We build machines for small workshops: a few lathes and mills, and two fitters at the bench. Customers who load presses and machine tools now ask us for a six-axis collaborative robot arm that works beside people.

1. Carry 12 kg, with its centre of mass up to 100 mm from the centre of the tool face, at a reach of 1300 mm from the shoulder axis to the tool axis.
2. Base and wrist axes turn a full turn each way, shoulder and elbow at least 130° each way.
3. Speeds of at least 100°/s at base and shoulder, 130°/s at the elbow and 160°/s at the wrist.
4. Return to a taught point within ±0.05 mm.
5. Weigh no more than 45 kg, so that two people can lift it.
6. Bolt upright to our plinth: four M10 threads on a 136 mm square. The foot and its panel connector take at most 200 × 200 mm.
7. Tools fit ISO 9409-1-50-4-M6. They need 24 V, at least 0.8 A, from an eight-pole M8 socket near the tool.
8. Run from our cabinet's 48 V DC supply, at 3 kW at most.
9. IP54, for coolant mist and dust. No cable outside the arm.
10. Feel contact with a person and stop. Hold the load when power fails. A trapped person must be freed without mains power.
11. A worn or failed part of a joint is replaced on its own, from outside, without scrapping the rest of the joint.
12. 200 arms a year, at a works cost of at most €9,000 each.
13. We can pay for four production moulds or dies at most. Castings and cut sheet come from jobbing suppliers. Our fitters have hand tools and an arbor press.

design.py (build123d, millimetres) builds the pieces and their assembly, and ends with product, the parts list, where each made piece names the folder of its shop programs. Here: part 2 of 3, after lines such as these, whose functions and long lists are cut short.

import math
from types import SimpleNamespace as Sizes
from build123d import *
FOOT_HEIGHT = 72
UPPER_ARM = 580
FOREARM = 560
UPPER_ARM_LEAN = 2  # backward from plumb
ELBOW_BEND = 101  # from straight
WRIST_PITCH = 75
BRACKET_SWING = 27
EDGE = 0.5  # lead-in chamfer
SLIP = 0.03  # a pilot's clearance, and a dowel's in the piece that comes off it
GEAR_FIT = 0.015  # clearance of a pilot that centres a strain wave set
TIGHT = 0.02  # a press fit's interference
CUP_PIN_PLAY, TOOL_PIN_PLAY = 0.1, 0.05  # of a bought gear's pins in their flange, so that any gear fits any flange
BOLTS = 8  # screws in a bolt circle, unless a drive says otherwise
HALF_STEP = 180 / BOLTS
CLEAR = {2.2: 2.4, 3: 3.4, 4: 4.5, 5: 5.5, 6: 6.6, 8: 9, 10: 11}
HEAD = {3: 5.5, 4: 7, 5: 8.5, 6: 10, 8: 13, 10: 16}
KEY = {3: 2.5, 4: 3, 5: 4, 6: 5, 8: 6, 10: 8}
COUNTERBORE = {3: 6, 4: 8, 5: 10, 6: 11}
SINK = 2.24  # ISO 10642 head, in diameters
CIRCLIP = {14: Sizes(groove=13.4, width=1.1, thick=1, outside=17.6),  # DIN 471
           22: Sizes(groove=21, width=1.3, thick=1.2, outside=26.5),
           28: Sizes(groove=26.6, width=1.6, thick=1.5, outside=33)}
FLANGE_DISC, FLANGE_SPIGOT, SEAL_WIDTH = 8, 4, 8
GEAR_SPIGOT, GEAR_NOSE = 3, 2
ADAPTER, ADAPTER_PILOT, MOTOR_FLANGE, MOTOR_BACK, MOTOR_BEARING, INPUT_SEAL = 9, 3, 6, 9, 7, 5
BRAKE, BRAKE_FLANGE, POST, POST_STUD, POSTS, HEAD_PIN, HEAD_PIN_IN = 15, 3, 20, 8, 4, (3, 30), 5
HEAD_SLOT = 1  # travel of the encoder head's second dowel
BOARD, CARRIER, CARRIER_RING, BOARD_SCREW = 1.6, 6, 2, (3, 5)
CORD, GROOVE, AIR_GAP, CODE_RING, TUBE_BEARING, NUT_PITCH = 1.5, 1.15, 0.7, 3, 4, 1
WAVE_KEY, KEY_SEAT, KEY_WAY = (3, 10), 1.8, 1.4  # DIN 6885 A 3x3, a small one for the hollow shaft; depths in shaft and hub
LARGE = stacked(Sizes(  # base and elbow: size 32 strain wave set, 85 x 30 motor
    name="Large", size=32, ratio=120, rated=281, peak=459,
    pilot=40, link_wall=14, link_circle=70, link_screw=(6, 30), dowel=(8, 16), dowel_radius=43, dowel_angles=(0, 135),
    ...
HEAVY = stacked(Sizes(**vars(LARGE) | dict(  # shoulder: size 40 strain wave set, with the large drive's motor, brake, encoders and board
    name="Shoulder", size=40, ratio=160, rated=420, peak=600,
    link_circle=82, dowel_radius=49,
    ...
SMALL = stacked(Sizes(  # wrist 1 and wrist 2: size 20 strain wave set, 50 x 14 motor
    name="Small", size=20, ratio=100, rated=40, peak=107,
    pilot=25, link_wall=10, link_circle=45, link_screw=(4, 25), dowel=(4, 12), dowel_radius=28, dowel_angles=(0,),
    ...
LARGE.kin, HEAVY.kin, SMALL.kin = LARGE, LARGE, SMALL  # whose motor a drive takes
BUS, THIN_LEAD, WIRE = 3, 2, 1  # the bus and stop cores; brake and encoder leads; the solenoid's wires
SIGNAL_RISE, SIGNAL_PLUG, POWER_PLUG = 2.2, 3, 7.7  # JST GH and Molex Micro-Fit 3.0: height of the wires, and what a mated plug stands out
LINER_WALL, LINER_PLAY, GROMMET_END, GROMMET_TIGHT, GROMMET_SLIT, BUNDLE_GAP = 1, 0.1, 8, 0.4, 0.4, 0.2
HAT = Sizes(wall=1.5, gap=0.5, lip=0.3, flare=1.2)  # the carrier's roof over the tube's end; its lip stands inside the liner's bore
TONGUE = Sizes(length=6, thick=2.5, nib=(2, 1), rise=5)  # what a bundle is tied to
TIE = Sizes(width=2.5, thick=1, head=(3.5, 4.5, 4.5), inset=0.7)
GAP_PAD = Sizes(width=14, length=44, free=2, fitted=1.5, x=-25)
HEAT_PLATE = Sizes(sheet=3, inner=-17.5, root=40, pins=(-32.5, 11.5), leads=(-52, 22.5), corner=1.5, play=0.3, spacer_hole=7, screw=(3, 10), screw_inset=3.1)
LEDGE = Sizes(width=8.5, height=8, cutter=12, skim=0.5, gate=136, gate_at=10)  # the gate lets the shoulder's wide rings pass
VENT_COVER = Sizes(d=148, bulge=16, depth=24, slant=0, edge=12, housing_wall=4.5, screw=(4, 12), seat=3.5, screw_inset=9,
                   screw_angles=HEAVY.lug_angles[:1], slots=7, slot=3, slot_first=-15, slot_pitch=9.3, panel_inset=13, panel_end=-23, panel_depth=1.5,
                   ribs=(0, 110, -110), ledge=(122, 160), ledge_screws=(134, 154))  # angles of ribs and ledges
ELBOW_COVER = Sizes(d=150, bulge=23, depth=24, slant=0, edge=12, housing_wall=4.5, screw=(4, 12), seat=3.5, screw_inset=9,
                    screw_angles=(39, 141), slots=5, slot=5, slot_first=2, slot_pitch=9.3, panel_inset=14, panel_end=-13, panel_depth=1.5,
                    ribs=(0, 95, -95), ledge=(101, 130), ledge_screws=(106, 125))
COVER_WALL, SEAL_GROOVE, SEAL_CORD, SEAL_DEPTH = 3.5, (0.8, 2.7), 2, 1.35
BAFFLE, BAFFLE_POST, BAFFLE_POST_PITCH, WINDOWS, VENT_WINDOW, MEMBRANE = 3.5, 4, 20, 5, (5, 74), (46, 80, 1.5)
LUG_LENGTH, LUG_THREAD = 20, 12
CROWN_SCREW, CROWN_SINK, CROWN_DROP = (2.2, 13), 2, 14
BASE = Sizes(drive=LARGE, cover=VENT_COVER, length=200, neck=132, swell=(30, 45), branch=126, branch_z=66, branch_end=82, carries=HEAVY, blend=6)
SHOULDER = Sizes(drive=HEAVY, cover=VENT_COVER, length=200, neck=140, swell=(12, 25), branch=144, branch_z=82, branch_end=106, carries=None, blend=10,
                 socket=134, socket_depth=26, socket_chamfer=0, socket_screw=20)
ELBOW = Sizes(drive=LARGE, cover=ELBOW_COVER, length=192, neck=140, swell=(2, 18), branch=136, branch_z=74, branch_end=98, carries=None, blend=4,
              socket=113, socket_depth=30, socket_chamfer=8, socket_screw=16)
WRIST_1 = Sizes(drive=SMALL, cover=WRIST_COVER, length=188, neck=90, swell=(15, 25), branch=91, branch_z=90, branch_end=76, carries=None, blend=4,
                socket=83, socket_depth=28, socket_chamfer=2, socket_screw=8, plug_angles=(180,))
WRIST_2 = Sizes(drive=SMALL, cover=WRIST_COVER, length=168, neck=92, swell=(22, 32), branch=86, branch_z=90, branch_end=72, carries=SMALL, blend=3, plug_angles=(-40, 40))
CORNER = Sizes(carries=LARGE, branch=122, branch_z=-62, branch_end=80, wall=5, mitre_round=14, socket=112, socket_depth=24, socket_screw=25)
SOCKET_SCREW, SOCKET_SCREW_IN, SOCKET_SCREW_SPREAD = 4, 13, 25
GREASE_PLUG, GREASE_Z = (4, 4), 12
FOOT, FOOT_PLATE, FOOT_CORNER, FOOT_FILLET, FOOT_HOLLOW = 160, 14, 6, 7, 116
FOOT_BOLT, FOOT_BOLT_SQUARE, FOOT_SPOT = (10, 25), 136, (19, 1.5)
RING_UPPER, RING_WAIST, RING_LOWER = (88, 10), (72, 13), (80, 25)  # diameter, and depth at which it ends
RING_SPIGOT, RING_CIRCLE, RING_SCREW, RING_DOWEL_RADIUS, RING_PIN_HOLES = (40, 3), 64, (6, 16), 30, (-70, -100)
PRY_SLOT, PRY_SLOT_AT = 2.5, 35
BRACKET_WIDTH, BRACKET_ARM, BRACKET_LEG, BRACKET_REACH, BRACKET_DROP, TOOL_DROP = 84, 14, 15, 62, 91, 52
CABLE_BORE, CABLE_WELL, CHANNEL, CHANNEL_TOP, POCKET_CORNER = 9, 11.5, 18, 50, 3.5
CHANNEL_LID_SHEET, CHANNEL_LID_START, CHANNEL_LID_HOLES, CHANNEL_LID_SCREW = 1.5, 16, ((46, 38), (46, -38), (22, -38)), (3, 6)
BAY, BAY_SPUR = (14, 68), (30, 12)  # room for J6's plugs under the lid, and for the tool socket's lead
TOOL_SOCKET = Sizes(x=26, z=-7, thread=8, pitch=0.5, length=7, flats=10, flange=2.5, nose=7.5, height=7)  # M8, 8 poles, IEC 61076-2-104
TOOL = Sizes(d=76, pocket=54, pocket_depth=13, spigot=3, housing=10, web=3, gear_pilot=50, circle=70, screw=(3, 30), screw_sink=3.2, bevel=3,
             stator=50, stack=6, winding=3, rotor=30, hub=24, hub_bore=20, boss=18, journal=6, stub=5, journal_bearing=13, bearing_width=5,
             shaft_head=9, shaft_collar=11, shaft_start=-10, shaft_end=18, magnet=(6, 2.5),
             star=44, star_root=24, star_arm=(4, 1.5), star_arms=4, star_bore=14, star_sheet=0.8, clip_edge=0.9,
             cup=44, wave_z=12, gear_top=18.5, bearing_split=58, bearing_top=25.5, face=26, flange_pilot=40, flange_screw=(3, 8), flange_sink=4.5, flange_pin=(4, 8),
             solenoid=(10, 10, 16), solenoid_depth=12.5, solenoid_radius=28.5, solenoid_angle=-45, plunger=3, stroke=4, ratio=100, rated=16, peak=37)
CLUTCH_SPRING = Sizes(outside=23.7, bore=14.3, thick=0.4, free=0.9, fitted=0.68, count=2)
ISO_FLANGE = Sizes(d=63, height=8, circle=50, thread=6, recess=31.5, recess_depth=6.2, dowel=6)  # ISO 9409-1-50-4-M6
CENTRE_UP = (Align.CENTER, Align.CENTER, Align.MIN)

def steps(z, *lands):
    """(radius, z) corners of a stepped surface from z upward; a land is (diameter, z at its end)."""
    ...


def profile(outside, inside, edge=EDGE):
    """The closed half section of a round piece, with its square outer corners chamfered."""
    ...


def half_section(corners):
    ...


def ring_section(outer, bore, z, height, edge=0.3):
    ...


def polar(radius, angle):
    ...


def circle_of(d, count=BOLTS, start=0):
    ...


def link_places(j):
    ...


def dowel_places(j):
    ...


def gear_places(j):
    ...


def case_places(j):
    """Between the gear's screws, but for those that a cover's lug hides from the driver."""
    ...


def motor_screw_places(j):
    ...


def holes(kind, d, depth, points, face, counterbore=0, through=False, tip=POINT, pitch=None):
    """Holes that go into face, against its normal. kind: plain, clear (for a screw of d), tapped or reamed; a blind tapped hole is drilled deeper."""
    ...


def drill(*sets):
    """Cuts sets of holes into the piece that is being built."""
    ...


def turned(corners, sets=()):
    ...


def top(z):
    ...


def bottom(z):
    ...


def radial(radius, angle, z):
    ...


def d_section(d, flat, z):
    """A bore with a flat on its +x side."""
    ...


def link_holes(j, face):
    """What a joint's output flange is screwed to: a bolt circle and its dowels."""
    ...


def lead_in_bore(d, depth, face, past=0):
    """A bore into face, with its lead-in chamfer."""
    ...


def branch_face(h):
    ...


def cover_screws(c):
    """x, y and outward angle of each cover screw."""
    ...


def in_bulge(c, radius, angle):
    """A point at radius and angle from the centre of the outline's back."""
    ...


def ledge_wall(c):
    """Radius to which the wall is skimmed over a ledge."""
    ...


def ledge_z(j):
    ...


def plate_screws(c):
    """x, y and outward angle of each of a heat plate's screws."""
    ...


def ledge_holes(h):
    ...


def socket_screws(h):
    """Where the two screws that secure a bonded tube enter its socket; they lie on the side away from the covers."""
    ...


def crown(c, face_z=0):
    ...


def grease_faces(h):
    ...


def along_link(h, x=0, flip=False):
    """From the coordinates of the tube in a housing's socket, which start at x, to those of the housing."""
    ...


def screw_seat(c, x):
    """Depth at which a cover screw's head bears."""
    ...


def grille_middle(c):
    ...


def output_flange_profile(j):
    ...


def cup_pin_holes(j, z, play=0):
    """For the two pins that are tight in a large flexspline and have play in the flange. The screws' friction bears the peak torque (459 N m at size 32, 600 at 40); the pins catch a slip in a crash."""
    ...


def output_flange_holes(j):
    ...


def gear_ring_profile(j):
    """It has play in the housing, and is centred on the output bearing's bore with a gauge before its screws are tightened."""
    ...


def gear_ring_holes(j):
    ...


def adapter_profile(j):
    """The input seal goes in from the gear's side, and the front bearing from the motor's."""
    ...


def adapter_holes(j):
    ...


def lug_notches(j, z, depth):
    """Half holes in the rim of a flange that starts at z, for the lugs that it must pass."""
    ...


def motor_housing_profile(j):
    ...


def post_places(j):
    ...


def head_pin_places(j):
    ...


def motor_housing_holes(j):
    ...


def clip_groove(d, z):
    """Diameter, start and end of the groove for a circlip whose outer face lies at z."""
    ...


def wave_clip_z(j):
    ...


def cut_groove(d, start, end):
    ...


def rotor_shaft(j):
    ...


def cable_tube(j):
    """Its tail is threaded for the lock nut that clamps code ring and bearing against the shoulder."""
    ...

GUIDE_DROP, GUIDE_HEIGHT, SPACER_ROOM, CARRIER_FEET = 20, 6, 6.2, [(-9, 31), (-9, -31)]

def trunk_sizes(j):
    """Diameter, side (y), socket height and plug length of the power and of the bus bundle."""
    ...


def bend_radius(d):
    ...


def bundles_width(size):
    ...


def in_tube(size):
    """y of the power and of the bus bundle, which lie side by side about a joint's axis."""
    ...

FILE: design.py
def lanes(j):
    """The ways from the end of a large cable tube to their sockets: of the power bundle, the bus, and the wrists' supply."""
    (x, y), z = j.thin_lane, j.board_top
    return [Sizes(d=j.power, x=0, y=j.power_lane, side=1, arch=z + j.power_arch, socket=(0, j.inner_mouth, z + j.power_rise)),
            Sizes(d=BUS, x=-x, y=y, side=-1, arch=z + j.thin_arch, socket=(*j.bus_inlet, z + SIGNAL_RISE)),
            Sizes(d=SMALL.power, x=x, y=y, side=-1, arch=z + j.thin_arch, socket=(*j.wrist_outlet, z + j.power_rise))]


def tongue_plane(n):
    """Through the middle of a lane's bundle where its bend ends: x runs along the bundle, and the tongue lies toward -y."""
    return Plane((n.x, n.y + n.side * bend_radius(n.d), n.arch), x_dir=(0, n.side, 0), z_dir=(n.side, 0, 0))


def post_plane(j):
    """The same for a wrist's two bundles, which stand upright."""
    return Plane((0, 0, j.board_top + TONGUE.rise), x_dir=(0, 0, 1), z_dir=(0, 1, 0))


def tongue(d):
    """Its corners, under a bundle of d; the nib keeps the tie on."""
    (nib, hook), end, face, back = TONGUE.nib, TONGUE.length, -d / 2, -d / 2 - TONGUE.thick
    return [(0, back), (end - nib, back), (end - nib, back - hook), (end, back - hook), (end, face), (0, face)]


def finger(n, z):
    """Rises from z, carries a lane's bundle round its bend, and ends in a tongue."""
    saddle = bend_radius(n.d) - n.d / 2
    with BuildPart() as part:
        with BuildSketch(tongue_plane(n)):
            with Locations((0, -bend_radius(n.d))):
                Circle(saddle)
                Rectangle(saddle, saddle, align=(Align.MAX, Align.MIN), mode=Mode.INTERSECT)
            Polygon(*tongue(n.d), align=None)
        extrude(amount=n.d / 2, both=True)
        split(bisect_by=top(z), keep=Keep.TOP)
    return part.part


def board_carrier(j):
    """Lies captive round the spacers between encoder head and drive board. It leads the harness out of the turning tube to the ties, and clips it beside the motor."""
    z, r, hat, nut = j.reader_z + BOARD, j.post_circle / 2 + 4, j.tube_end + HAT.gap, j.nut[0] + 2
    lip, spacers = j.tube_bore / 2 - LINER_WALL - HAT.lip, [p for p in post_places(j) if j.upright or p[0] > 0]
    low, high = j.clips[0][1] - j.power / 2 - 2, j.clips[1][1] + BUS / 2 + 2
    with BuildPart() as part:
        with BuildSketch(top(z)):
            Circle(r + 2.5)
            Circle(nut / 2, mode=Mode.SUBTRACT)
            if not j.upright:  # the heat plate lies behind it
                split(bisect_by=Plane.YZ.offset(HEAT_PLATE.inner + 2 * HAT.wall), keep=Keep.TOP)
        extrude(amount=CARRIER_RING)
        revolve(half_section(profile(steps(z, (nut + 2 * HAT.wall, hat + HAT.wall)), steps(z, (nut, hat), (0, hat + HAT.wall)), 0)), Axis.Z)
        with Locations(*[(x, y, z) for x, y in spacers + CARRIER_FEET * (not j.upright)]):
            Cylinder(SPACER_ROOM / 2 + 1.5, CARRIER - 0.2, align=CENTRE_UP)
        if not j.upright:
            add([finger(n, hat) for n in lanes(j)])
        with BuildSketch(Plane.XZ) as mouth:
            Polygon((0, hat), *steps(hat, (2 * lip, hat + HAT.wall), (2 * (lip + HAT.flare), j.board_top + j.power)), (0, j.board_top + j.power), align=None)
            fillet(mouth.vertices().sort_by_distance((lip, hat + HAT.wall))[0], HAT.flare - 0.1)
        revolve(axis=Axis.Z, mode=Mode.SUBTRACT)
        if j.upright:
            foot, back = hat - post_plane(j).origin.Z, -lip - HAT.lip - TONGUE.thick
            with BuildSketch(post_plane(j)):
                Polygon((foot, back), (-2, back), *tongue(BUS), (foot, back + TONGUE.thick), align=None)
            extrude(amount=bundles_width(j) / 2, both=True)
        for out, drop in ((j.clips[0][0] + j.power / 2 + 2.5, GUIDE_HEIGHT), (r + 2.5, GUIDE_DROP + CARRIER_RING)):
            with BuildSketch(top(z - GUIDE_DROP)):
                Circle(out)
                Circle(r + 0.7, mode=Mode.SUBTRACT)
                with Locations((0, low)):
                    Rectangle(4 * r, high - low, align=(Align.MIN, Align.MIN), mode=Mode.INTERSECT)
                for place, (d, *_) in zip(j.clips, trunk_sizes(j)):
                    with Locations(place):
                        Circle(d / 2 + 0.3, mode=Mode.SUBTRACT)
                        Rectangle(10, 0.75 * d, align=(Align.MIN, Align.CENTER), mode=Mode.SUBTRACT)
            extrude(amount=drop)
        drill(holes("plain", SPACER_ROOM, CARRIER, spacers, top(z + CARRIER), through=True),
              holes("clear", HEAD_PIN[0], CARRIER, head_pin_places(j), top(z + CARRIER), through=True))
    return part.part


def heat_plate_outline(c):
    """Two wings from under the bridge to the ledges; the motor's pins and the leads pass between them."""
    p, r = HEAT_PLATE, ledge_wall(c) - HEAT_PLATE.play
    first, last = (in_bulge(c, r, angle) for angle in c.ledge)
    with BuildSketch() as outline:
        with BuildLine():
            Polyline(last, p.leads, (p.leads[0], p.pins[1]), p.pins, (p.pins[0], 0), (p.inner, 0), (p.inner, p.root), first)
            RadiusArc(first, last, -r)
        make_face()
        mirror(about=Plane.XZ)
        fillet([v for v in outline.vertices() if abs(v.Y) > 1], p.corner)
        with Locations(*post_places(LARGE)):
            Circle(p.spacer_hole / 2, mode=Mode.SUBTRACT)
        with Locations(*[Pos(x, y) * Rot(0, 0, angle) * Pos(p.screw_inset / 2, 0) for x, y, angle in plate_screws(c)]):
            SlotCenterToCenter(p.screw_inset, CLEAR[p.screw[0]], mode=Mode.SUBTRACT)
    return outline.sketch


def heat_plate(c):
    with BuildPart() as part:
        extrude(heat_plate_outline(c), amount=HEAT_PLATE.sheet)
    return part.part


def make_heat_plate():
    return heat_plate(VENT_COVER)


def make_elbow_heat_plate():
    return heat_plate(ELBOW_COVER)


BOARD_SCREW_HOLE = 3.2
PEG, PEG_BEHIND, PEG_APART = 3, 4.58, 22.7  # of a lying Micro-Fit socket of 2 x 10, from its mouth


def drive_board(j):
    with BuildPart() as part:
        with BuildSketch() as outline:
            if j.board_stretch:
                with Locations((-j.board_stretch / 2, 0)):
                    SlotCenterToCenter(j.board_stretch, j.board)
            else:
                Circle(j.board / 2)
            split(bisect_by=Plane.YZ.offset(-j.board_back), keep=Keep.TOP)
            if j.notch:
                with Locations((j.outer_mouth + j.board / 2, 0)):
                    RectangleRounded(j.board, 2 * j.notch, 1, mode=Mode.SUBTRACT)
            with Locations(*post_places(j)):
                Circle(BOARD_SCREW_HOLE / 2, mode=Mode.SUBTRACT)
            if j.upright:
                Circle(j.board_hole / 2, mode=Mode.SUBTRACT)
            else:
                with Locations((0, sum(j.hole_ends) / 2)):
                    RectangleRounded(j.board_hole, j.hole_ends[1] - j.hole_ends[0], 2, mode=Mode.SUBTRACT)
                inner, outer, (x, y) = j.inner_mouth + PEG_BEHIND, j.outer_mouth - PEG_BEHIND, j.wrist_outlet
                with Locations((x, y - PEG_BEHIND), *[p for s in (PEG_APART / 2, -PEG_APART / 2) for p in ((s, inner), (outer, s + j.clips[0][1]))]):
                    Circle(PEG / 2, mode=Mode.SUBTRACT)
        extrude(amount=BOARD)
    return part.part


def make_large_output_flange():
    return turned(output_flange_profile(LARGE), output_flange_holes(LARGE))


def make_shoulder_output_flange():
    return turned(output_flange_profile(HEAVY), output_flange_holes(HEAVY))


def make_small_output_flange():
    return turned(output_flange_profile(SMALL), output_flange_holes(SMALL))


def make_large_gear_ring():
    return turned(gear_ring_profile(LARGE), gear_ring_holes(LARGE))


def make_shoulder_gear_ring():
    return turned(gear_ring_profile(HEAVY), gear_ring_holes(HEAVY))


def make_small_gear_ring():
    return turned(gear_ring_profile(SMALL), gear_ring_holes(SMALL))


def make_large_motor_adapter():
    return turned(adapter_profile(LARGE), adapter_holes(LARGE))


def make_shoulder_motor_adapter():
    return turned(adapter_profile(HEAVY), [*adapter_holes(HEAVY), lug_notches(HEAVY, HEAVY.adapter_z, ADAPTER)])


def make_small_motor_adapter():
    return turned(adapter_profile(SMALL), adapter_holes(SMALL))


def make_large_motor_housing():
    return turned(motor_housing_profile(LARGE), motor_housing_holes(LARGE))


def make_shoulder_motor_housing():
    return turned(motor_housing_profile(HEAVY), [*motor_housing_holes(HEAVY), lug_notches(HEAVY, HEAVY.motor_z, MOTOR_FLANGE)])


def make_small_motor_housing():
    return turned(motor_housing_profile(SMALL), motor_housing_holes(SMALL))


def make_large_rotor_shaft():
    return rotor_shaft(LARGE)


def make_small_rotor_shaft():
    return rotor_shaft(SMALL)


def make_large_cable_tube():
    return cable_tube(LARGE)


def make_shoulder_cable_tube():
    return cable_tube(HEAVY)


def make_small_cable_tube():
    return cable_tube(SMALL)


def make_large_board_carrier():
    return board_carrier(LARGE)


def make_small_board_carrier():
    return board_carrier(SMALL)


def make_large_drive_board():
    return drive_board(LARGE)


def make_small_drive_board():
    return drive_board(SMALL)


# ======== Bought parts of a drive ========
# Outside sizes are those of such units; teeth, rolling elements and springs are left out, and the stators' coils are plain blocks
RUNNING = 0.05  # between the rings of a bearing


def raceway(d, z, width, depth):
    """The face between two bearing rings, with a vee where the rolling elements run."""
    middle = z + width / 2
    return [(d / 2, z), (d / 2, middle - depth), (d / 2 + depth, middle), (d / 2, middle + depth), (d / 2, z + width)]


def inner_ring(bore, split_d, z, width, vee):
    return profile(raceway(split_d, z, width, vee), steps(z, (bore, z + width)), 0.3)


def outer_ring(outside, split_d, z, width, vee):
    return profile(steps(z, (outside, z + width)), raceway(split_d + 2 * RUNNING, z, width, vee), 0.3)


def cross_inner_holes(j):
    return holes("clear", j.link_screw[0], j.bearing_width, link_places(j), top(j.web_z), counterbore=j.link_screw[0] + 0.5, through=True)


def cross_outer_holes(j):
    return holes("tapped", j.case_screw[0], j.bearing_width, case_places(j), top(j.web_z), through=True)


def make_cross_roller_inner(j):
    return turned(inner_ring(j.bearing_bore, j.bearing_split, j.bearing_z, j.bearing_width, 2.5), [cross_inner_holes(j)])


def make_cross_roller_outer(j):
    return turned(outer_ring(j.bearing, j.bearing_split, j.bearing_z, j.bearing_width, 2.5), [cross_outer_holes(j)])


def make_ball_inner(bore, split_d, width):
    return turned(inner_ring(bore, split_d, 0, width, 0.2))


def make_ball_outer(outside, split_d, width):
    return turned(outer_ring(outside, split_d, 0, width, 0.2))


def make_lip_seal(shaft, bore, z, width):
    """Its back lies at z."""
    lip, case, end, u = shaft / 2, bore / 2, z + width, min((bore - shaft) / 15, 1)
    return turned([(lip + u, z), (case, z), (case, end - EDGE * u), (case - EDGE * u, end), (case - 2 * u, end), (case - 2 * u, z + 2 * u), (lip + 2.5 * u, z + 2 * u),
                   (lip + 2.5 * u, end - u), (lip + 0.8 * u, end - u), (lip - 0.15, end - 2.5 * u), (lip + u, z + 2 * u)])


def make_circlip(d):
    c = CIRCLIP[d]
    with BuildPart() as part:
        revolve(ring_section(c.outside, c.groove, 0, c.thick, 0), Axis.Z)
        Box(d, d / 6, c.thick, align=(Align.MAX, Align.CENTER, Align.MIN), mode=Mode.SUBTRACT)
    return part.part


def make_key():
    with BuildPart() as part:
        with BuildSketch():
            SlotOverall(WAVE_KEY[1], WAVE_KEY[0])
        extrude(amount=WAVE_KEY[0])
    return part.part


def make_lock_nut(j):
    outside, height = j.nut
    with BuildPart() as part:
        revolve(ring_section(outside, j.tube_journal, 0, height), Axis.Z)
        with PolarLocations(outside / 2, 4):
            Box(4, height - 1, height, align=CENTRE_UP, mode=Mode.SUBTRACT)
    return part.part


def make_flexspline(j):
    floor, band = j.cup_z + j.boss_height, j.gear_z + 2
    outside = steps(j.cup_z, (j.boss, floor - 1), (j.cup, band), (j.cup + 1, j.adapter_z))
    return turned(profile(outside, steps(j.cup_z, (j.boss_bore, floor), (j.cup - 1.4, j.adapter_z)), 0.3),
                  [holes("clear", j.cup_screw[0], j.boss_height, circle_of(j.cup_circle), top(floor), through=True), *cup_pin_holes(j, floor)])


def make_circular_spline(j):
    start, end = j.gear_z - GEAR_SPIGOT, j.adapter_z + GEAR_NOSE
    outside = steps(start, (j.gear_pilot - GEAR_FIT, j.gear_z), (j.gear, j.adapter_z), (j.gear_pilot - GEAR_FIT, end))
    return turned(profile(outside, steps(start, (j.cup + 1.2, j.adapter_z), (j.cup - 1, end)), 0.3),
                  [holes("clear", j.gear_screw[0], j.gear_width, gear_places(j), top(j.adapter_z), through=True)])


def make_wave_generator(j):
    start, end, rim_d = j.hub_z, j.journal_z, j.cup - 1.6
    with BuildPart() as part:
        revolve(half_section(profile(steps(start, (j.wave_hub, j.wave_z), (rim_d, end)), steps(start, (j.shaft, end)), 0.3)), Axis.Z)
        for z in (j.wave_z, end - 2):  # the ball track of the thin bearing
            revolve(ring_section(rim_d - 3, 0.8 * rim_d, z, 2, 0), Axis.Z, mode=Mode.SUBTRACT)
        with Locations((0, 0, start)):
            Box(j.shaft / 2 + KEY_WAY, WAVE_KEY[0] + GEAR_FIT, j.wave_seat, align=(Align.MIN, Align.CENTER, Align.MIN), mode=Mode.SUBTRACT)
    return part.part


def make_stator(outside, bore, z, stack, winding):
    coil = (outside - bore) / 2 - 3.5
    with BuildPart() as part:
        revolve(ring_section(outside - SLIP, bore, z, stack), Axis.Z)
        with BuildSketch(top(z - winding)):
            with PolarLocations(bore / 2 + 1 + coil / 2, 12):
                RectangleRounded(coil, bore / 4.2, 1.5)
        extrude(amount=stack + 2 * winding)
    return part.part


def make_rotor(outside, bore, z, stack):
    with BuildPart() as part:
        revolve(ring_section(outside, bore, z, stack), Axis.Z)
        with BuildSketch(top(z)):
            with PolarLocations(outside / 2, 10):
                Rectangle(2, 1)  # gaps between the magnets
        extrude(amount=stack, mode=Mode.SUBTRACT)
    return part.part


def make_brake(j):
    z = j.brake_z
    with BuildPart() as part:
        inside = steps(z, (j.shaft + 6, z + BRAKE_FLANGE), (j.brake_disc + 1, z + BRAKE_FLANGE + 2.2), (j.shaft + 6, z + BRAKE))
        revolve(half_section(profile(steps(z, (j.motor, z + BRAKE)), inside, 0.3)), Axis.Z)
        with BuildSketch(top(z + BRAKE_FLANGE)):
            with PolarLocations(j.post_circle / 2 + 5, POSTS, 45):
                SlotCenterToCenter(10, 8.5)
        extrude(amount=BRAKE, mode=Mode.SUBTRACT)
        with BuildSketch(top(z)):
            with Locations((-j.lead_radius - 10, 0)):
                SlotCenterToCenter(20, j.lead_hole)
        extrude(amount=BRAKE, mode=Mode.SUBTRACT)
        drill(holes("clear", 3, BRAKE_FLANGE, post_places(j), top(z + BRAKE_FLANGE), through=True),
              holes("plain", HEAD_PIN[0] + 0.1, BRAKE, head_pin_places(j), top(z + BRAKE), through=True))
    return part.part


def make_brake_disc(j):
    z = j.brake_z + BRAKE_FLANGE + 0.1
    with BuildPart() as part:
        revolve(half_section(profile(steps(j.brake_z + 1, (j.shaft + 4, z), (j.brake_disc, z + 2), (j.shaft + 4, j.brake_z + BRAKE + 0.5)), steps(j.brake_z + 1, (0, j.brake_z + BRAKE + 0.5)), 0.3)), Axis.Z)
        extrude(d_section(j.shaft, j.flat + SLIP, j.brake_z), amount=2 * BRAKE, mode=Mode.SUBTRACT)
    return part.part


def make_motor_encoder_ring(j):
    start = j.brake_z + BRAKE + 0.5
    with BuildPart() as part:
        revolve(half_section(profile(steps(start, (j.motor_ring, j.code_z)), steps(start, (0, j.shaft_end), (j.output_ring + 2, j.code_z)), 0.3)), Axis.Z)
        extrude(d_section(j.shaft, j.flat + SLIP, start), amount=BRAKE, mode=Mode.SUBTRACT)
    return part.part


def make_output_encoder_ring(j):
    """Its hub bears on the tube bearing's inner ring, which sets the air gap; the flat clocks it."""
    with BuildPart() as part:
        outside = steps(j.shaft_end, (j.tube_journal + 2, j.code_z - CODE_RING), (j.output_ring, j.code_z))
        revolve(half_section(profile(outside, steps(j.shaft_end, (0, j.code_z)), 0.2)), Axis.Z)
        extrude(d_section(j.tube_journal, j.tube_flat + GEAR_FIT, j.shaft_end), amount=BRAKE, mode=Mode.SUBTRACT)
        revolve(ring_section(j.tube_journal, 0, j.shaft_end, EDGE, 0), Axis.Z, mode=Mode.SUBTRACT)
    return part.part


def make_plain_ring(outside, bore, z, height):
    with BuildPart() as part:
        revolve(ring_section(outside, bore, z, height, 0.2 * (height > 1)), Axis.Z)
    return part.part


def make_encoder_head(j):
    with BuildPart() as part:
        revolve(ring_section(j.post_circle + 8, j.nut[0] + 2, j.reader_z, BOARD, 0), Axis.Z)
        with Locations((-j.post_circle / 2 - 4, -8, j.reader_z)):
            Box(6, 6, 3, align=(Align.MIN, Align.CENTER, Align.MAX))  # socket
        drill(holes("clear", 3, BOARD, post_places(j), top(j.reader_z + BOARD), through=True),
              holes("plain", HEAD_PIN[0] + TIGHT, BOARD, head_pin_places(j)[:1], top(j.reader_z + BOARD), through=True))
        with BuildSketch(top(j.reader_z)):  # one dowel places the head; the other stands in a slot, and only clocks it
            with Locations(head_pin_places(j)[1]):
                SlotCenterToCenter(HEAD_SLOT, HEAD_PIN[0] + TIGHT, rotation=90)
        extrude(amount=BOARD, mode=Mode.SUBTRACT)
    return part.part


def make_o_ring(bore):
    with BuildPart() as part:
        Torus((bore + CORD) / 2, CORD / 2)
    return part.part


def make_gap_pad():
    with BuildPart() as part:
        with Locations((GAP_PAD.x, 0)):
            Box(GAP_PAD.width, GAP_PAD.length, GAP_PAD.free, align=CENTRE_UP)
    return part.part


def make_liner(j):
    return make_plain_ring(j.tube_bore - LINER_PLAY, j.tube_bore - 2 * LINER_WALL, GROMMET_END, j.tube_end - GROMMET_END)


def make_grommet(j, size):
    """It seats in the flange's mouth, which squeezes it shut on the bundles of size."""
    bore = j.tube_bore + GROMMET_TIGHT
    with BuildPart() as part:
        revolve(half_section([(0, -FLANGE_SPIGOT), (j.tube_bore / 2 + 2, -FLANGE_SPIGOT), *steps(-1, (bore, GROMMET_END - 1)), (j.tube_bore / 2 - EDGE, GROMMET_END), (0, GROMMET_END)]), Axis.Z)
        with BuildSketch(top(-FLANGE_SPIGOT)):
            for y, d in zip(in_tube(size), (size.power, BUS)):
                with Locations((0, y)):
                    Circle(d / 2)
            with Locations((0, in_tube(size)[1])):
                Rectangle(GROMMET_SLIT, 2 * bore, align=(Align.CENTER, Align.MIN))
        extrude(amount=FLANGE_SPIGOT + GROMMET_END, mode=Mode.SUBTRACT)
    return part.part


def make_cable_tie(d, width):
    """Closed round a tongue and its bundles, which run along z; its tail is cut off."""
    with BuildPart() as part:
        with BuildSketch():
            for more, mode in ((TIE.thick, Mode.ADD), (0, Mode.SUBTRACT)):
                RectangleRounded(width + 2 * more, d + 2 * more, d / 2 + more - 0.1, mode=mode)
                Rectangle(width + 2 * more, d / 2 + TONGUE.thick + more, align=(Align.CENTER, Align.MAX), mode=mode)
        extrude(amount=TIE.width / 2, both=True)
        with Locations((width / 2 + TIE.thick / 2, 0)):
            Box(*TIE.head, align=(Align.MIN, Align.CENTER, Align.CENTER))
    return part.part


STANDOFF, BOARD_SPACER = (POST, POST_STUD, POST_STUD), (CARRIER, CARRIER, 4.2)  # length, stud, and depth of the thread


def make_standoff(length, stud, depth):
    with BuildPart() as part:
        with BuildSketch():
            RegularPolygon(2.5, 6, major_radius=False)
        extrude(amount=length)
        Cylinder(1.5, stud, align=(Align.CENTER, Align.CENTER, Align.MAX))
        drill(holes("tapped", 3, depth, [(0, 0)], top(length)))
    return part.part


def key_socket(across_flats, z, depth):
    return Solid.extrude(Face(Wire.make_polygon([(*polar(across_flats / math.sqrt(3), 60 * k), z) for k in range(6)])), (0, 0, -depth))


def shank(d, length):
    return [(0, -length), (d / 2 - 0.36, -length), (d / 2, 0.36 - length)]


def make_cap_screw(d, length):
    with BuildPart() as part:
        revolve(half_section([*shank(d, length), (d / 2, 0), (HEAD[d] / 2, 0), (HEAD[d] / 2, 0.9 * d), (HEAD[d] / 2 - 0.09 * d, d), (0, d)]), Axis.Z)
        add(key_socket(KEY[d], d, 0.55 * d), mode=Mode.SUBTRACT)
    return part.part


def make_countersunk_screw(d, length):
    with BuildPart() as part:
        revolve(half_section([*shank(d, length), (d / 2, -(SINK - 1) * d / 2), (SINK * d / 2, 0), (0, 0)]), Axis.Z)
        add(key_socket(KEY[d] * 0.75, 0, 0.44 * d), mode=Mode.SUBTRACT)
    return part.part


def make_set_screw(d, length):
    with BuildPart() as part:
        revolve(half_section([*shank(d, length), (d / 2, 0), (0, 0)]), Axis.Z)
        add(key_socket(d / 2, 0, d / 2), mode=Mode.SUBTRACT)
    return part.part


def make_tapping_screw(d, length):
    with BuildPart() as part:
        revolve(half_section([(0, -length), (0.3, -length), (d / 2, 0.8 * d - length), (d / 2, -(CROWN_SINK - 1) * d / 2), (CROWN_SINK * d / 2, 0), (0, 0)]), Axis.Z)
        with BuildSketch():
            Rectangle(1.9, 0.5)
            Rectangle(0.5, 1.9)
        extrude(amount=-0.9, mode=Mode.SUBTRACT)
    return part.part


def make_dowel(d, length):
    return turned(profile(steps(0, (d, length)), steps(0, (0, length)), d / 10))


# ======== Output ring and bracket: z = 0 is the face of the wrist's output flange, x points to the tool ========
BRACKET_TOP = -RING_LOWER[1]
TOOL_PLANE = Plane((BRACKET_REACH, 0, BRACKET_TOP - TOOL_DROP), x_dir=(0, 0, 1), z_dir=(1, 0, 0))
RING_PLACES = circle_of(RING_CIRCLE, 4, 45)
RING_DOWEL = SMALL.dowel


def output_ring_profile():
    start = BRACKET_TOP - RING_SPIGOT[1]
    outside = steps(start, (RING_SPIGOT[0] - SLIP, BRACKET_TOP), (RING_LOWER[0], -RING_WAIST[1]), (RING_WAIST[0], -RING_UPPER[1]), (RING_UPPER[0], 0))
    return profile(outside, steps(start, (SMALL.pilot, 0)))


def output_ring_holes():
    face = bottom(BRACKET_TOP)
    return [*link_holes(SMALL, top(0)), holes("tapped", RING_SCREW[0], 10, RING_PLACES, face), holes("reamed", RING_DOWEL[0], RING_DOWEL[1] / 2 + 1.5, [(-RING_DOWEL_RADIUS, 0)], face)]


def zero_pin_holes():
    return [holes("plain", 3, 4, [(0, 0)], radial(RING_LOWER[0] / 2, a, BRACKET_TOP + 5), tip=118) for a in RING_PIN_HOLES]


def make_output_ring():
    with BuildPart() as part:
        add(turned(output_ring_profile(), output_ring_holes() + zero_pin_holes()))
        with Locations((0, 0, BRACKET_TOP)), PolarLocations(PRY_SLOT_AT, 2):
            Box(RING_LOWER[0], RING_LOWER[0], PRY_SLOT, align=(Align.MIN, Align.CENTER, Align.MIN), mode=Mode.SUBTRACT)
    return part.part


TOOL_SCREW_PLACES = circle_of(TOOL.circle, start=HALF_STEP)
CABLE_BORE_X = TOOL_DROP - BRACKET_ARM / 2
SOLENOID_POCKET = (TOOL.solenoid[0] + 0.2, TOOL.solenoid_radius + TOOL.solenoid[2] + 6.5)  # width, and radius of its end
BAY_X, SPUR_AT = CHANNEL_TOP - BAY[0] / 2, (CHANNEL_TOP - BAY_SPUR[0] / 2, (BAY[1] - BAY_SPUR[1]) / 2)
TOOL_SOCKET_PLANE = Plane(TOOL_PLANE.location * Plane((TOOL_SOCKET.x, BRACKET_WIDTH / 2, TOOL_SOCKET.z), x_dir=(1, 0, 0), z_dir=(0, 1, 0)).location)
TOOL_SOCKET_HOLE = holes("tapped", TOOL_SOCKET.thread, (BRACKET_WIDTH - BAY[1]) / 2 + 1.5, [(0, 0)], TOOL_SOCKET_PLANE, through=True, pitch=TOOL_SOCKET.pitch)
BRACKET_HOLES = [holes("clear", RING_SCREW[0], BRACKET_ARM, RING_PLACES, bottom(BRACKET_TOP - BRACKET_ARM), counterbore=RING_SCREW[0] + 0.5, through=True),
                 holes("reamed", RING_DOWEL[0], RING_DOWEL[1] / 2 + 1.5, [(-RING_DOWEL_RADIUS, 0)], top(BRACKET_TOP)),
                 holes("tapped", TOOL.screw[0], 9, TOOL_SCREW_PLACES, TOOL_PLANE),
                 holes("tapped", CHANNEL_LID_SCREW[0], 6, CHANNEL_LID_HOLES, TOOL_PLANE),
                 holes("plain", CABLE_BORE, BRACKET_REACH - TOOL.pocket_depth - RING_SPIGOT[0] / 2 + 2, [(CABLE_BORE_X, 0)], TOOL_PLANE.offset(-TOOL.pocket_depth), through=True)]


def make_wrist_bracket():
    with BuildPart() as part:
        with BuildSketch(top(BRACKET_TOP)):
            Circle(BRACKET_WIDTH / 2)
            Rectangle(BRACKET_REACH, BRACKET_WIDTH, align=(Align.MIN, Align.CENTER))
        extrude(amount=-BRACKET_ARM)
        with Locations((BRACKET_REACH, 0, BRACKET_TOP)):
            Box(BRACKET_LEG, BRACKET_WIDTH, BRACKET_DROP, align=(Align.MAX, Align.CENTER, Align.MAX))
        add(lead_in_bore(RING_SPIGOT[0], CABLE_WELL, top(BRACKET_TOP)), mode=Mode.SUBTRACT)
        with BuildSketch(TOOL_PLANE):  # motor pocket, cable channel and plug bay
            Circle(TOOL.pocket / 2)
            RectangleRounded(CHANNEL_TOP, CHANNEL, POCKET_CORNER, align=(Align.MIN, Align.CENTER))
            with Locations((BAY_X, 0)):
                RectangleRounded(*BAY, POCKET_CORNER)
            with Locations(SPUR_AT):
                RectangleRounded(*BAY_SPUR, POCKET_CORNER)
        extrude(amount=-TOOL.pocket_depth, mode=Mode.SUBTRACT)
        with BuildSketch(TOOL_PLANE):  # solenoid pocket
            with Locations(Rot(0, 0, TOOL.solenoid_angle)):
                RectangleRounded(SOLENOID_POCKET[1], SOLENOID_POCKET[0], POCKET_CORNER, align=(Align.MIN, Align.CENTER))
        extrude(amount=-TOOL.solenoid_depth, mode=Mode.SUBTRACT)
        drill(*BRACKET_HOLES, TOOL_SOCKET_HOLE)
    return part.part


def make_tool_socket():
    s = TOOL_SOCKET
    with BuildPart() as part:
        with BuildSketch():
            RegularPolygon(s.flats / 2, 6, major_radius=False)
        extrude(amount=s.flange)
        revolve(half_section(profile(steps(-s.length, (s.thread, 0), (s.nose + 2, s.height)), steps(-s.length, (0, s.flange), (s.nose, s.height)), 0.3)), Axis.Z)
        with BuildSketch(top(s.flange)):
            Circle(s.nose / 2 - 1)
            with PolarLocations(1.7, 7), Locations((0, 0)):
                Circle(0.35, mode=Mode.SUBTRACT)  # contacts
            Circle(0.35, mode=Mode.SUBTRACT)
        extrude(amount=s.height - s.flange - 1)
    return part.part


def channel_lid_outline():
    with BuildSketch() as outline:
        with Locations((CHANNEL_LID_START, 0)):
            Rectangle(TOOL_DROP - CHANNEL_LID_START - 0.3, BRACKET_WIDTH - 1, align=(Align.MIN, Align.CENTER))
        Circle(TOOL.d / 2 + 0.3, mode=Mode.SUBTRACT)
        fillet(outline.vertices(), 1.5)
        with Locations(*CHANNEL_LID_HOLES):
            Circle(CLEAR[CHANNEL_LID_SCREW[0]] / 2, mode=Mode.SUBTRACT)
    return outline.sketch


def make_channel_lid():
    with BuildPart() as part:
        extrude(channel_lid_outline(), amount=CHANNEL_LID_SHEET)
    return part.part


# ======== Tool drive ========
# Its bought gear, motor, drive and solenoid are drawn by their outsides
TOOL_STACK_Z = -TOOL.spigot + 0.5
TOOL_WEB_Z = TOOL.housing - TOOL.web
TOOL_BEARING_Z = TOOL.housing - 1 - 2 * TOOL.bearing_width
TOOL_CLIP_Z = TOOL.shaft_start + TOOL.clip_edge
CLUTCH_Z = TOOL_CLIP_Z + CIRCLIP[TOOL.star_bore].thick
STAR_Z = CLUTCH_Z + CLUTCH_SPRING.fitted + (CLUTCH_SPRING.count - 1) * CLUTCH_SPRING.thick
TOOL_HUB_Z = STAR_Z + TOOL.star_sheet

TOOL_HUB_FLOOR = TOOL_STACK_Z - 1
TOOL_NOSE = 1.5
TOOL_FLAT = TOOL.stub / 2 - 0.5
TOOL_CASE_HOLES = holes("clear", TOOL.screw[0], TOOL.housing, TOOL_SCREW_PLACES, bottom(0), through=True)
TOOL_FLANGE_PLACES = circle_of(ISO_FLANGE.circle, start=HALF_STEP)
TOOL_PIN_PLACES = [(-ISO_FLANGE.circle / 2, 0)]


def tool_housing_profile():
    """The turned blank, before the stator's room is milled round the bearing boss."""
    t, end = TOOL, TOOL.housing + TOOL_NOSE
    inside = steps(-t.spigot, (t.stator, TOOL_BEARING_Z), (t.journal_bearing - TIGHT / 2, t.housing - 1), (t.journal_bearing - 2.5, end))
    return profile(steps(-t.spigot, (t.pocket - SLIP, 0), (t.d, t.housing), (t.gear_pilot - SLIP, end)), inside)


TOOL_STATOR_ROOM = [(TOOL.stator, TOOL_STACK_Z + TOOL.stack), (TOOL.stator - 2, TOOL_WEB_Z)]


def make_tool_housing():
    with BuildPart() as part:
        revolve(half_section(tool_housing_profile()), Axis.Z)
        revolve(half_section(profile(steps(TOOL_BEARING_Z, *TOOL_STATOR_ROOM), steps(TOOL_BEARING_Z, (TOOL.boss, TOOL_WEB_Z)), 0)), Axis.Z, mode=Mode.SUBTRACT)
        drill(TOOL_CASE_HOLES)
    return part.part


def tool_shaft_profile():
    """The encoder's magnet is sunk in its end, so neither it nor the hub round it is of magnetic metal."""
    t = TOOL
    outside = steps(t.shaft_start, (t.shaft_head - SLIP, TOOL_HUB_FLOOR), (t.shaft_collar, TOOL_BEARING_Z - 1), (t.journal + 2, TOOL_BEARING_Z), (t.journal + TIGHT / 4, t.housing), (t.stub - SLIP, t.shaft_end))
    recess = steps(t.shaft_start + t.magnet[1], (t.magnet[0] + 0.05, t.shaft_start))
    return profile(outside, steps(t.shaft_start, (0, t.shaft_end)), 0.2)[:-1] + [(0, recess[0][1]), *recess]


def make_tool_shaft():
    with BuildPart() as part:
        revolve(half_section(tool_shaft_profile()), Axis.Z)
        with Locations((TOOL_FLAT, 0, TOOL.wave_z)):
            Box(2, TOOL.journal, TOOL.shaft_end, align=(Align.MIN, Align.CENTER, Align.MIN), mode=Mode.SUBTRACT)
    return part.part


def tool_hub_profile():
    t, end = TOOL, TOOL_STACK_Z + TOOL.stack
    outside = steps(t.shaft_start, (t.star_bore - SLIP, TOOL_HUB_Z), (t.hub + 3, TOOL_STACK_Z), (t.hub - SLIP, end))
    return profile(outside, steps(t.shaft_start, (t.shaft_head, TOOL_HUB_FLOOR), (t.hub_bore, end)), 0.2)


def make_tool_rotor_hub():
    with BuildPart() as part:
        revolve(half_section(tool_hub_profile()), Axis.Z)
        cut_groove(*clip_groove(TOOL.star_bore, TOOL_CLIP_Z))
    return part.part


def make_clutch_spring():
    """As fitted: the pair stands on the circlip and presses the star against the hub."""
    s = CLUTCH_SPRING
    return turned([(s.bore / 2, 0), (s.outside / 2, s.fitted - s.thick), (s.outside / 2, s.fitted), (s.bore / 2, s.thick)])


def brake_star_outline():
    """Light, springy arms for the solenoid's pin; in a stop at speed the star stands still and the hub slips under it."""
    t, (root, tip) = TOOL, TOOL.star_arm
    with BuildSketch() as outline:
        Circle(t.star_root / 2)
        with PolarLocations(0, t.star_arms, t.solenoid_angle + 180 / t.star_arms):
            Polygon((t.star_root / 2 - 1, -root / 2), (t.star / 2, -tip / 2), (t.star / 2, tip / 2), (t.star_root / 2 - 1, root / 2), align=None)
        fillet([v for v in outline.vertices() if math.hypot(v.X, v.Y) < t.star_root / 2 + 0.1], 1.5)
        Circle(t.star_bore / 2 + 0.1, mode=Mode.SUBTRACT)
    return outline.sketch


def make_brake_star():
    with BuildPart() as part:
        extrude(brake_star_outline(), amount=TOOL.star_sheet)
    return part.part


def tool_flange_profile():
    f, start, end = ISO_FLANGE, TOOL.face - TOOL_NOSE, TOOL.face + ISO_FLANGE.height
    return profile(steps(start, (TOOL.flange_pilot - SLIP, TOOL.face), (f.d, end)), steps(start, (0, end - f.recess_depth), (f.recess, end)))


def tool_flange_holes():
    f, face = ISO_FLANGE, top(TOOL.face + ISO_FLANGE.height)
    return [holes("clear", TOOL.flange_screw[0], f.height, TOOL_FLANGE_PLACES, face, counterbore=TOOL.flange_sink, through=True),
            holes("reamed", TOOL.flange_pin[0] + TOOL_PIN_PLAY, f.height, TOOL_PIN_PLACES, face, through=True),
            holes("tapped", f.thread, f.height, circle_of(f.circle, 4, 45), face, through=True), holes("reamed", f.dowel, f.height, [(f.circle / 2, 0)], face, through=True)]


def make_tool_flange():
    return turned(tool_flange_profile(), tool_flange_holes())


TOOL_RACE = (TOOL.gear_top + 0.5, TOOL.bearing_top - TOOL.gear_top - 0.5, 1.5)
TOOL_OUTPUT_HOLES = holes("tapped", TOOL.flange_screw[0], 5.1, TOOL_FLANGE_PLACES, top(TOOL.face))


def make_tool_circular_spline():
    t = TOOL
    inside = steps(t.housing, (t.gear_pilot, t.housing + TOOL_NOSE + 0.2), (t.cup + 0.2, t.gear_top)) + [(t.bearing_split / 2 + RUNNING, t.gear_top)] + raceway(t.bearing_split + 2 * RUNNING, *TOOL_RACE)[1:]
    outside = [*steps(t.housing, (t.d, t.bearing_top - t.bevel)), (t.d / 2 - t.bevel, t.bearing_top)]
    with BuildPart() as part:
        revolve(half_section(profile(outside, inside, 0.3)), Axis.Z)
        with BuildSketch(top(t.bearing_top)):  # the screws' heads lie sunk, clear of a tool that centres on the flange's rim
            with PolarLocations(t.circle / 2 + 2, BOLTS, HALF_STEP):
                SlotCenterToCenter(4, COUNTERBORE[t.screw[0]])
        extrude(amount=-t.screw_sink, mode=Mode.SUBTRACT)
        drill(holes("clear", t.screw[0], t.bearing_top, TOOL_SCREW_PLACES, top(t.bearing_top), through=True))
    return part.part


def make_tool_flexspline():
    t, floor = TOOL, TOOL.face - TOOL_NOSE - 0.2
    outside = steps(t.wave_z, (t.cup, TOOL_RACE[0])) + raceway(t.bearing_split, *TOOL_RACE)[:-1] + [(t.bearing_split / 2, t.face), (t.flange_pilot / 2, t.face), (t.flange_pilot / 2, floor)]
    return turned(profile(outside, steps(t.wave_z, (t.cup - 1, floor - 2), (0, floor)), 0.2),
                  [TOOL_OUTPUT_HOLES, holes("reamed", t.flange_pin[0], t.flange_pin[1] / 2 + 1.5, TOOL_PIN_PLACES, top(t.face))])


def make_tool_wave_generator():
    t = TOOL
    with BuildPart() as part:
        revolve(ring_section(t.cup - 1.2, 0, t.wave_z, t.shaft_end - t.wave_z), Axis.Z)
        revolve(ring_section(t.cup - 4, 0.75 * t.cup, t.wave_z, 1.5, 0), Axis.Z, mode=Mode.SUBTRACT)
        extrude(d_section(t.stub, TOOL_FLAT + SLIP, t.wave_z), amount=t.shaft_end, mode=Mode.SUBTRACT)
    return part.part


BAY_SOCKET = Sizes(start=39, end=49.5, near=17, far=29, top=-1.5, tail=3.7)  # the J6 drive's two socket blocks, on its flexible tail


def make_tool_servo_drive():
    t, s, z = TOOL, BAY_SOCKET, -TOOL.pocket_depth
    with BuildPart() as part:
        with BuildSketch(top(z)):
            Circle(t.pocket / 2 - 0.2)
            Rectangle(s.start, CHANNEL - 0.6, align=(Align.MIN, Align.CENTER))
            with Locations((s.start + 1, 0)):
                Rectangle(s.tail, 2 * s.near + 4, align=(Align.MAX, Align.CENTER))
        extrude(amount=1)
        with BuildSketch(top(z + 1)):
            Rectangle(5, 5)  # encoder chip
            with PolarLocations(15, 4):
                Rectangle(9, 9)
        extrude(amount=1.2)
        with Locations(((s.start + s.end) / 2, 0, z)), GridLocations(0, s.near + s.far, 1, 2):
            Box(s.end - s.start, s.far - s.near, s.top - z, align=CENTRE_UP)
    return part.part


SOLENOID_PLANE = radial(TOOL.solenoid_radius, TOOL.solenoid_angle, TOOL.solenoid[1] / 2 - TOOL.solenoid_depth)
ARMATURE = (6, 7, 13)  # diameter, and where it starts and ends, drawn in


def make_solenoid():
    t = TOOL
    with BuildPart() as part:
        Box(t.solenoid[1], t.solenoid[0], t.solenoid[2], align=CENTRE_UP)
        room = steps(0, (t.plunger + 0.1, ARMATURE[1] - t.stroke), (ARMATURE[0] + 0.1, ARMATURE[2]))
        revolve(half_section(profile(room, steps(0, (0, ARMATURE[2])), 0)), Axis.Z, mode=Mode.SUBTRACT)
    return part.part


def make_solenoid_plunger():
    start = TOOL.star / 2 + 1 - TOOL.solenoid_radius
    return turned(profile(steps(start, (TOOL.plunger, ARMATURE[1]), (ARMATURE[0], ARMATURE[2])), steps(start, (0, ARMATURE[2])), 0.2))


# ======== Where everything goes ========
# Screws go in with thread locker, except those of the covers, whose PC-ABS it would crack.
# Those that open to the outside have sealant under the head; bearing rings are pressed in with retaining compound.
# Flange sealant closes each gear's grease room at the faces between output bearing, housing, gear ring and circular spline
# Link faces, the connector and both sheet lids are bedded in sealant, and the heat plates in thermal paste, which aren't drawn
# Each joint has the frame of its housing (case) and that of the link on its output flange (out).
BENCH = FOOT_BOLT[1] - FOOT_PLATE + FOOT_SPOT[1]  # the foot stands on a bench, into which its bolts reach this far
FOOT_AT = Pos(0, 0, BENCH) * Rot(0, 0, -90)
J1_CASE = J1_OUT = FOOT_AT * Pos(0, 0, FOOT_HEIGHT)
J2_OUT = J1_CASE * branch_face(BASE).location
J2_CASE = J2_OUT * Rot(0, 0, -UPPER_ARM_LEAN)
J3_CASE = J2_CASE * Pos(UPPER_ARM, 0, SHOULDER.branch_z - ELBOW.branch_z) * Rot(0, 0, 180)
J3_OUT = J3_CASE * Rot(0, 0, ELBOW_BEND - 180)
J4_CASE = J3_OUT * Pos(FOREARM, 0, CORNER.branch_z - WRIST_1.branch_z) * Rot(0, 0, 180)
J4_OUT = J4_CASE * Rot(0, 0, WRIST_PITCH)
J5_CASE = J4_OUT * branch_face(WRIST_2).location.inverse()
J5_OUT = J5_CASE * Rot(0, 0, 180 + BRACKET_SWING)
J6_AT = J5_OUT * TOOL_PLANE.location

J1 = Sizes(name="J1", h=BASE, piece="Base housing", lid="Vented cover", baffle="Vent baffle", plate="Heat plate", grommet="Large", case=J1_CASE, out=J1_OUT, case_body="base", out_body="foot", speed=120, range=[-360, 360])
J2 = Sizes(name="J2", h=SHOULDER, piece="Shoulder housing", lid="Vented cover", baffle="Vent baffle", plate="Heat plate", grommet="Large", case=J2_CASE, out=J2_OUT, case_body="upper arm", out_body="base", speed=110,
           range=[-150 + UPPER_ARM_LEAN, 150 + UPPER_ARM_LEAN])
J3 = Sizes(name="J3", h=ELBOW, piece="Elbow housing", lid="Elbow cover", baffle="Elbow baffle", plate="Elbow heat plate", grommet="Elbow", case=J3_CASE, out=J3_OUT, case_body="upper arm", out_body="forearm", speed=150,
           range=[-150 - ELBOW_BEND, 150 - ELBOW_BEND])
J4 = Sizes(name="J4", h=WRIST_1, piece="Wrist 1 housing", lid="Wrist cover", baffle=None, plate=None, grommet="Small", case=J4_CASE, out=J4_OUT, case_body="forearm", out_body="wrist", speed=180, range=[-360, 360])
J5 = Sizes(name="J5", h=WRIST_2, piece="Wrist 2 housing", lid="Wrist cover", baffle=None, plate=None, grommet="Small", case=J5_CASE, out=J5_OUT, case_body="wrist", out_body="bracket", speed=180, range=[-360, 360])
AXES = [J1, J2, J3, J4, J5]

PLACES, BODIES, JOINS = {}, {"foot": []}, []
UP, DOWN = (0, 0, 1), (0, 0, -1)


def point(frame, x=0, y=0, z=0):
    return [round(v, 3) for v in (frame * Pos(x, y, z)).position]


def heading(frame, way):
    return [round(v, 6) for v in (frame * Pos(*way)).position - frame.position]


def fit(piece, body, place, joined=None, by=None):
    """Books a copy of a piece on a body, and returns its name."""
    PLACES.setdefault(piece, []).append(place)
    name = f"{piece}-{len(PLACES[piece])}"
    BODIES.setdefault(body, []).append(name)
    if joined:
        JOINS.append([name, joined, by])
    return name


def put(names, frame=None, way=UP, travel=40):
    names = [names] if isinstance(names, str) else names
    return {"put": names, "from": heading(frame, way), "travel": travel} if frame else {"put": names}


def group(name, steps_aside, frame, way, travel):
    return [{"group": name, "steps": steps_aside}, put("@" + name, frame, way, travel)]


def screws(size, body, face, places, travel=None, kind="Screw"):
    """The step that drives screws whose heads bear on face."""
    names = [fit(f"{kind} M{size[0]}x{size[1]}", body, face * Pos(x, y)) for x, y in places]
    return put(names, face, UP, travel or size[1] + 10)


def pins(size, seat, body, face, places):
    """The step that presses dowels half way into face."""
    return put([fit(f"Dowel {size[0]}x{size[1]}", body, face * Pos(x, y, -size[1] / 2), seat, "press") for x, y in places], face, UP, 20)


def dowels(j, link, body, face):
    return pins(j.dowel, link, body, face, dowel_places(j))


def past_the_lugs(a, name, top_z):
    """The step for a wide ring, which goes in through the housing's bulge and then steps across on to the axis."""
    h = a.h
    clear, aside = h.length - h.cover.depth - LUG_LENGTH - top_z - 14, LEDGE.gate_at if h.drive.lug_angles else h.cover.bulge / 2
    return {"put": [name], "path": [heading(a.case, v) for v in ((0, 0, clear), (-aside, 0, 0), (0, 0, 120))]}


def output_side(a):
    """Into the bare housing: output bearing, gear ring, seal, and the output flange with its cable tube and its length of harness."""
    j, case, out, size = a.h.drive, a.case, a.out, a.h.drive.name
    a.housing = a.piece + "-1"
    rings = [fit(f"{size} cross roller outer ring", a.case_body, case), fit(f"{size} cross roller inner ring", a.out_body, out)]
    flange = fit(f"{size} output flange", a.out_body, out)
    a.tube = fit(f"{size} cable tube", a.out_body, out, flange, "press")
    lining = [put(fit(f"{a.grommet} grommet", a.out_body, out, flange, "press"), out, DOWN, 20), put(fit(f"{size} liner", a.out_body, out), out, UP, j.tube_end)]
    order = [put(rings, case, DOWN, 40),
             past_the_lugs(a, fit(f"{size} gear ring", a.case_body, case), j.gear_z),
             screws(j.case_screw, a.case_body, case * Pos(0, 0, j.gear_z - j.case_screw[0] - 0.5), case_places(j), a.h.length),
             put(fit(f"{size} shaft seal", a.case_body, case, a.housing, "press"), case, DOWN, 20),
             *group(f"{a.name} flange", [put(flange), put(a.tube, out, UP, 40), *lining], out, DOWN, j.tube_end + 10)]
    if not a.baffle:
        order += [screws(GREASE_PLUG, a.case_body, case * face.location, [(0, 0)], kind="Set screw") for face in grease_faces(a.h)]
    return order


def ball_bearing(name, frame, z, case_body, rotor_body, seat, shaft):
    return [fit(f"{name} outer ring", case_body, frame * Pos(0, 0, z), seat, "press"), fit(f"{name} inner ring", rotor_body, frame * Pos(0, 0, z), shaft, "press")]


def kin_frame(j, frame):
    """The frame of the pieces that a drive shares with its kin."""
    return frame * Pos(0, 0, j.adapter_z - j.kin.adapter_z)


def motor(a):
    """The servo motor, built on the bench with its adapter, seals, wave generator, brake and encoder ring."""
    j, at, size, kin, fixed, rotor = a.h.drive, a.case, a.h.drive.name, a.h.drive.kin.name, a.case_body, f"{a.name} rotor"
    shared, over = kin_frame(j, at), lambda z: at * bottom(z).location  # the seals' lips face the gear
    case, adapter, shaft = fit(f"{size} motor housing", fixed, at), fit(f"{size} motor adapter", fixed, at), fit(f"{kin} rotor shaft", rotor, shared)
    a.stator, a.rotor = fit(f"{kin} stator", fixed, shared, case, "glue"), fit(f"{kin} rotor", rotor, shared, shaft, "glue")
    a.wave, key_seat = fit(f"{size} wave generator", rotor, at), at * radial(j.shaft / 2 - KEY_SEAT, 0, j.key_z).location
    front = ball_bearing(f"{kin} motor bearing", at, j.front_z, fixed, rotor, adapter, shaft)
    rear = ball_bearing(f"{kin} motor bearing", at, j.rear_z, fixed, rotor, None, shaft)
    spinning = [put(shaft), put(a.rotor, at, UP, 80), put(rear, at, UP, 50),  # the ram bears on the inner ring, and the shaft's nose on the anvil
                put(fit(f"{kin} tube seal", rotor, over(j.shaft_start + j.tube_seal[1]), shaft, "press"), at, DOWN, 10)]
    stator, rotor_set = [put(a.stator, at, DOWN, 60)], group(f"{a.name} rotor", spinning, at, DOWN, 100)
    return [put(case), put([fit("Dowel {}x{}".format(*HEAD_PIN), fixed, at * Pos(x, y, j.brake_z - HEAD_PIN_IN), case, "press") for x, y in head_pin_places(j)], at, UP, 20),
            put(fit(f"{kin} bearing shim", fixed, shared), at, DOWN, 70), put(fit(f"{kin} wave spring", fixed, shared), at, DOWN, 70),
            *(stator + rotor_set if j.journal_bearing < j.rotor else rotor_set + stator),  # a wrist motor's rear bearing doesn't pass its stator
            *group(f"{a.name} adapter", [put(adapter), put(front, at, UP, 20), put(fit(f"{kin} input seal", fixed, over(j.motor_z), adapter, "press"), at, DOWN, 20)], at, DOWN, 60),
            screws(j.motor_screw, fixed, at * Pos(0, 0, j.motor_z + MOTOR_FLANGE), motor_screw_places(j), 70),
            put(fit("Key", rotor, key_seat), key_seat, UP, 10),
            put(a.wave, at, DOWN, 40),
            put(fit(f"Circlip {j.shaft}", rotor, at * Pos(0, 0, wave_clip_z(j)), shaft, "snap"), at, DOWN, 15),
            put([fit(f"{kin} brake", fixed, shared), fit(f"{kin} brake disc", rotor, shared)], at, UP, 35),
            put([fit("Standoff", fixed, at * Pos(x, y, j.brake_z + BRAKE_FLANGE)) for x, y in post_places(j)], at, UP, 35),
            put(fit(f"{kin} motor encoder ring", rotor, shared, shaft, "glue"), at, UP, 20)]


def cooling(a):
    """The heat plate, with its gap pad stuck on, to the ledges."""
    seat = a.case * Pos(0, 0, ledge_z(a.h.drive))
    plate, face = fit(a.plate, a.case_body, seat), seat * Pos(0, 0, HEAT_PLATE.sheet)
    return [*group(f"{a.name} heat plate", [put(plate), put(fit("Gap pad", a.case_body, face, plate, "glue"), seat, UP, 10)], seat, UP, 50),
            screws(HEAT_PLATE.screw, a.case_body, face, ledge_holes(a.h).points, 50)]


def ties(a, carrier):
    """Each bundle that comes out of the tube is tied to its tongue before it reaches its plug."""
    j = a.h.drive
    if j.upright:
        spots = [("Wrist tie", post_plane(j), 1)]
    else:
        power, bus, wrists = (tongue_plane(n) for n in lanes(j))
        spots = [("Thin tie", wrists, 1) if a is J3 else ("Power tie", power, 1), ("Thin tie", bus, -1)]
    places = [(piece, a.case * plane.location * Pos(TIE.inset + TIE.width / 2, 0, 0) * Rot(0, 90 * hand, 0)) for piece, plane, hand in spots]
    return [put(fit(piece, a.case_body, place, carrier, "tie")) | {"in_place": "tied"} for piece, place in places]


def cover_side(a):
    """From the cover's end, with one long straight driver: link screws, gear set, motor, encoders and board. With the lock nut off, the motor comes out again."""
    j, case, out, size, kin, fixed, depth = a.h.drive, a.case, a.out, a.h.drive.name, a.h.drive.kin.name, a.case_body, a.h.length
    a.flexspline, spline = fit(f"{size} flexspline", a.out_body, out), fit(f"{size} circular spline", fixed, case)
    carrier = fit(f"{kin} board carrier", fixed, kin_frame(j, case))
    pinned = [pins(j.cup_pin, a.flexspline, a.out_body, out * bottom(j.cup_z).location, [(x, -y) for x, y in h.points]) for h in cup_pin_holes(j, j.cup_z)]
    return [screws(j.link_screw, a.out_body, out * Pos(0, 0, j.web_z - j.link_screw[0] - 0.5), link_places(j), depth),
            *(group(f"{a.name} flexspline", [put(a.flexspline), *pinned], out, UP, depth) if pinned else [put(a.flexspline, out, UP, depth)]),
            screws(j.cup_screw, a.out_body, out * Pos(0, 0, j.cup_z + j.boss_height), circle_of(j.cup_circle), depth),
            past_the_lugs(a, spline, j.adapter_z + GEAR_NOSE) if j.lug_angles else put(spline, case, UP, depth),
            put(fit(f"{size} gear O-ring", fixed, case * Pos(0, 0, j.adapter_z + GEAR_NOSE + GROOVE / 2)), case, UP, depth),
            *group(f"{a.name} motor", motor(a), case, UP, depth),
            screws(j.gear_screw, fixed, case * Pos(0, 0, j.motor_z + MOTOR_FLANGE), gear_places(j), depth),
            put(ball_bearing(f"{kin} tube bearing", case, j.shaft_end - TUBE_BEARING, f"{a.name} rotor", a.out_body, None, None), out, UP, 70),
            put(fit(f"{kin} output encoder ring", a.out_body, kin_frame(j, out)), out, UP, 70),
            put(fit(f"{kin} lock nut", a.out_body, out * Pos(0, 0, j.code_z)), out, UP, 70),
            put(fit(f"{kin} encoder head", fixed, kin_frame(j, case)), case, UP, 70),
            put([fit("Board spacer", fixed, case * Pos(x, y, j.reader_z + BOARD)) for x, y in post_places(j)], case, UP, 70),
            *(cooling(a) if a.plate else []),
            put(carrier, case, UP, 85),
            put(fit(f"{kin} drive board", fixed, case * Pos(0, 0, j.board_z)), case, UP, 70),
            screws(BOARD_SCREW, fixed, case * Pos(0, 0, j.board_top), post_places(j), 70),
            *ties(a, carrier)]


def closing(a):
    c, body, at = a.h.cover, a.case_body, a.case * Pos(0, 0, a.h.length)
    lid = fit(a.lid, body, at)
    aside = [put(lid), put(fit(a.lid + " seal", body, at), at, DOWN, 35)]
    if a.baffle:
        tray = fit(a.baffle, body, at, lid, "glue")
        aside[1:1] = [put(tray, at, DOWN, 55), put(fit("Vent membrane", body, at * Pos(grille_middle(c), 0, -COVER_WALL - BAFFLE), tray, "glue"), at, DOWN, 45)]
    order = [*group(f"{a.name} cover", aside, at, UP, 50),
             put([fit(f"Screw M{c.screw[0]}x{c.screw[1]}", body, at * Pos(x, y, screw_seat(c, x))) for x, y, _ in cover_screws(c)], at, UP, 50)]
    if a.baffle:
        face = at * crown(c).location
        order.append(put(fit("Crown screw", body, face), face, UP, 20))
    return order


def bonded(t, body, near, far, names):
    """Near casting, collar, tube and far casting, glued in line and secured by their socket screws."""
    at, (first, collar_name, tube_name, last) = near * along_link(t.near), names
    first, last = fit(first, body, near), fit(last, body, far)
    ring = fit(collar_name, body, at, first, "glue")
    tube = fit(tube_name, body, at, ring, "glue")
    JOINS.append([tube, last, "glue"])
    order = [put(first), put(ring, at, UP, 40), put(tube, at, UP, 80), put(last, at, UP, 45)]
    for h, frame in ((t.near, near), (t.far, far)):
        order += [screws((SOCKET_SCREW, h.socket_screw), body, frame * p.location, [(0, 0)], kind="Countersunk screw") for p in socket_screws(h)]
    return order
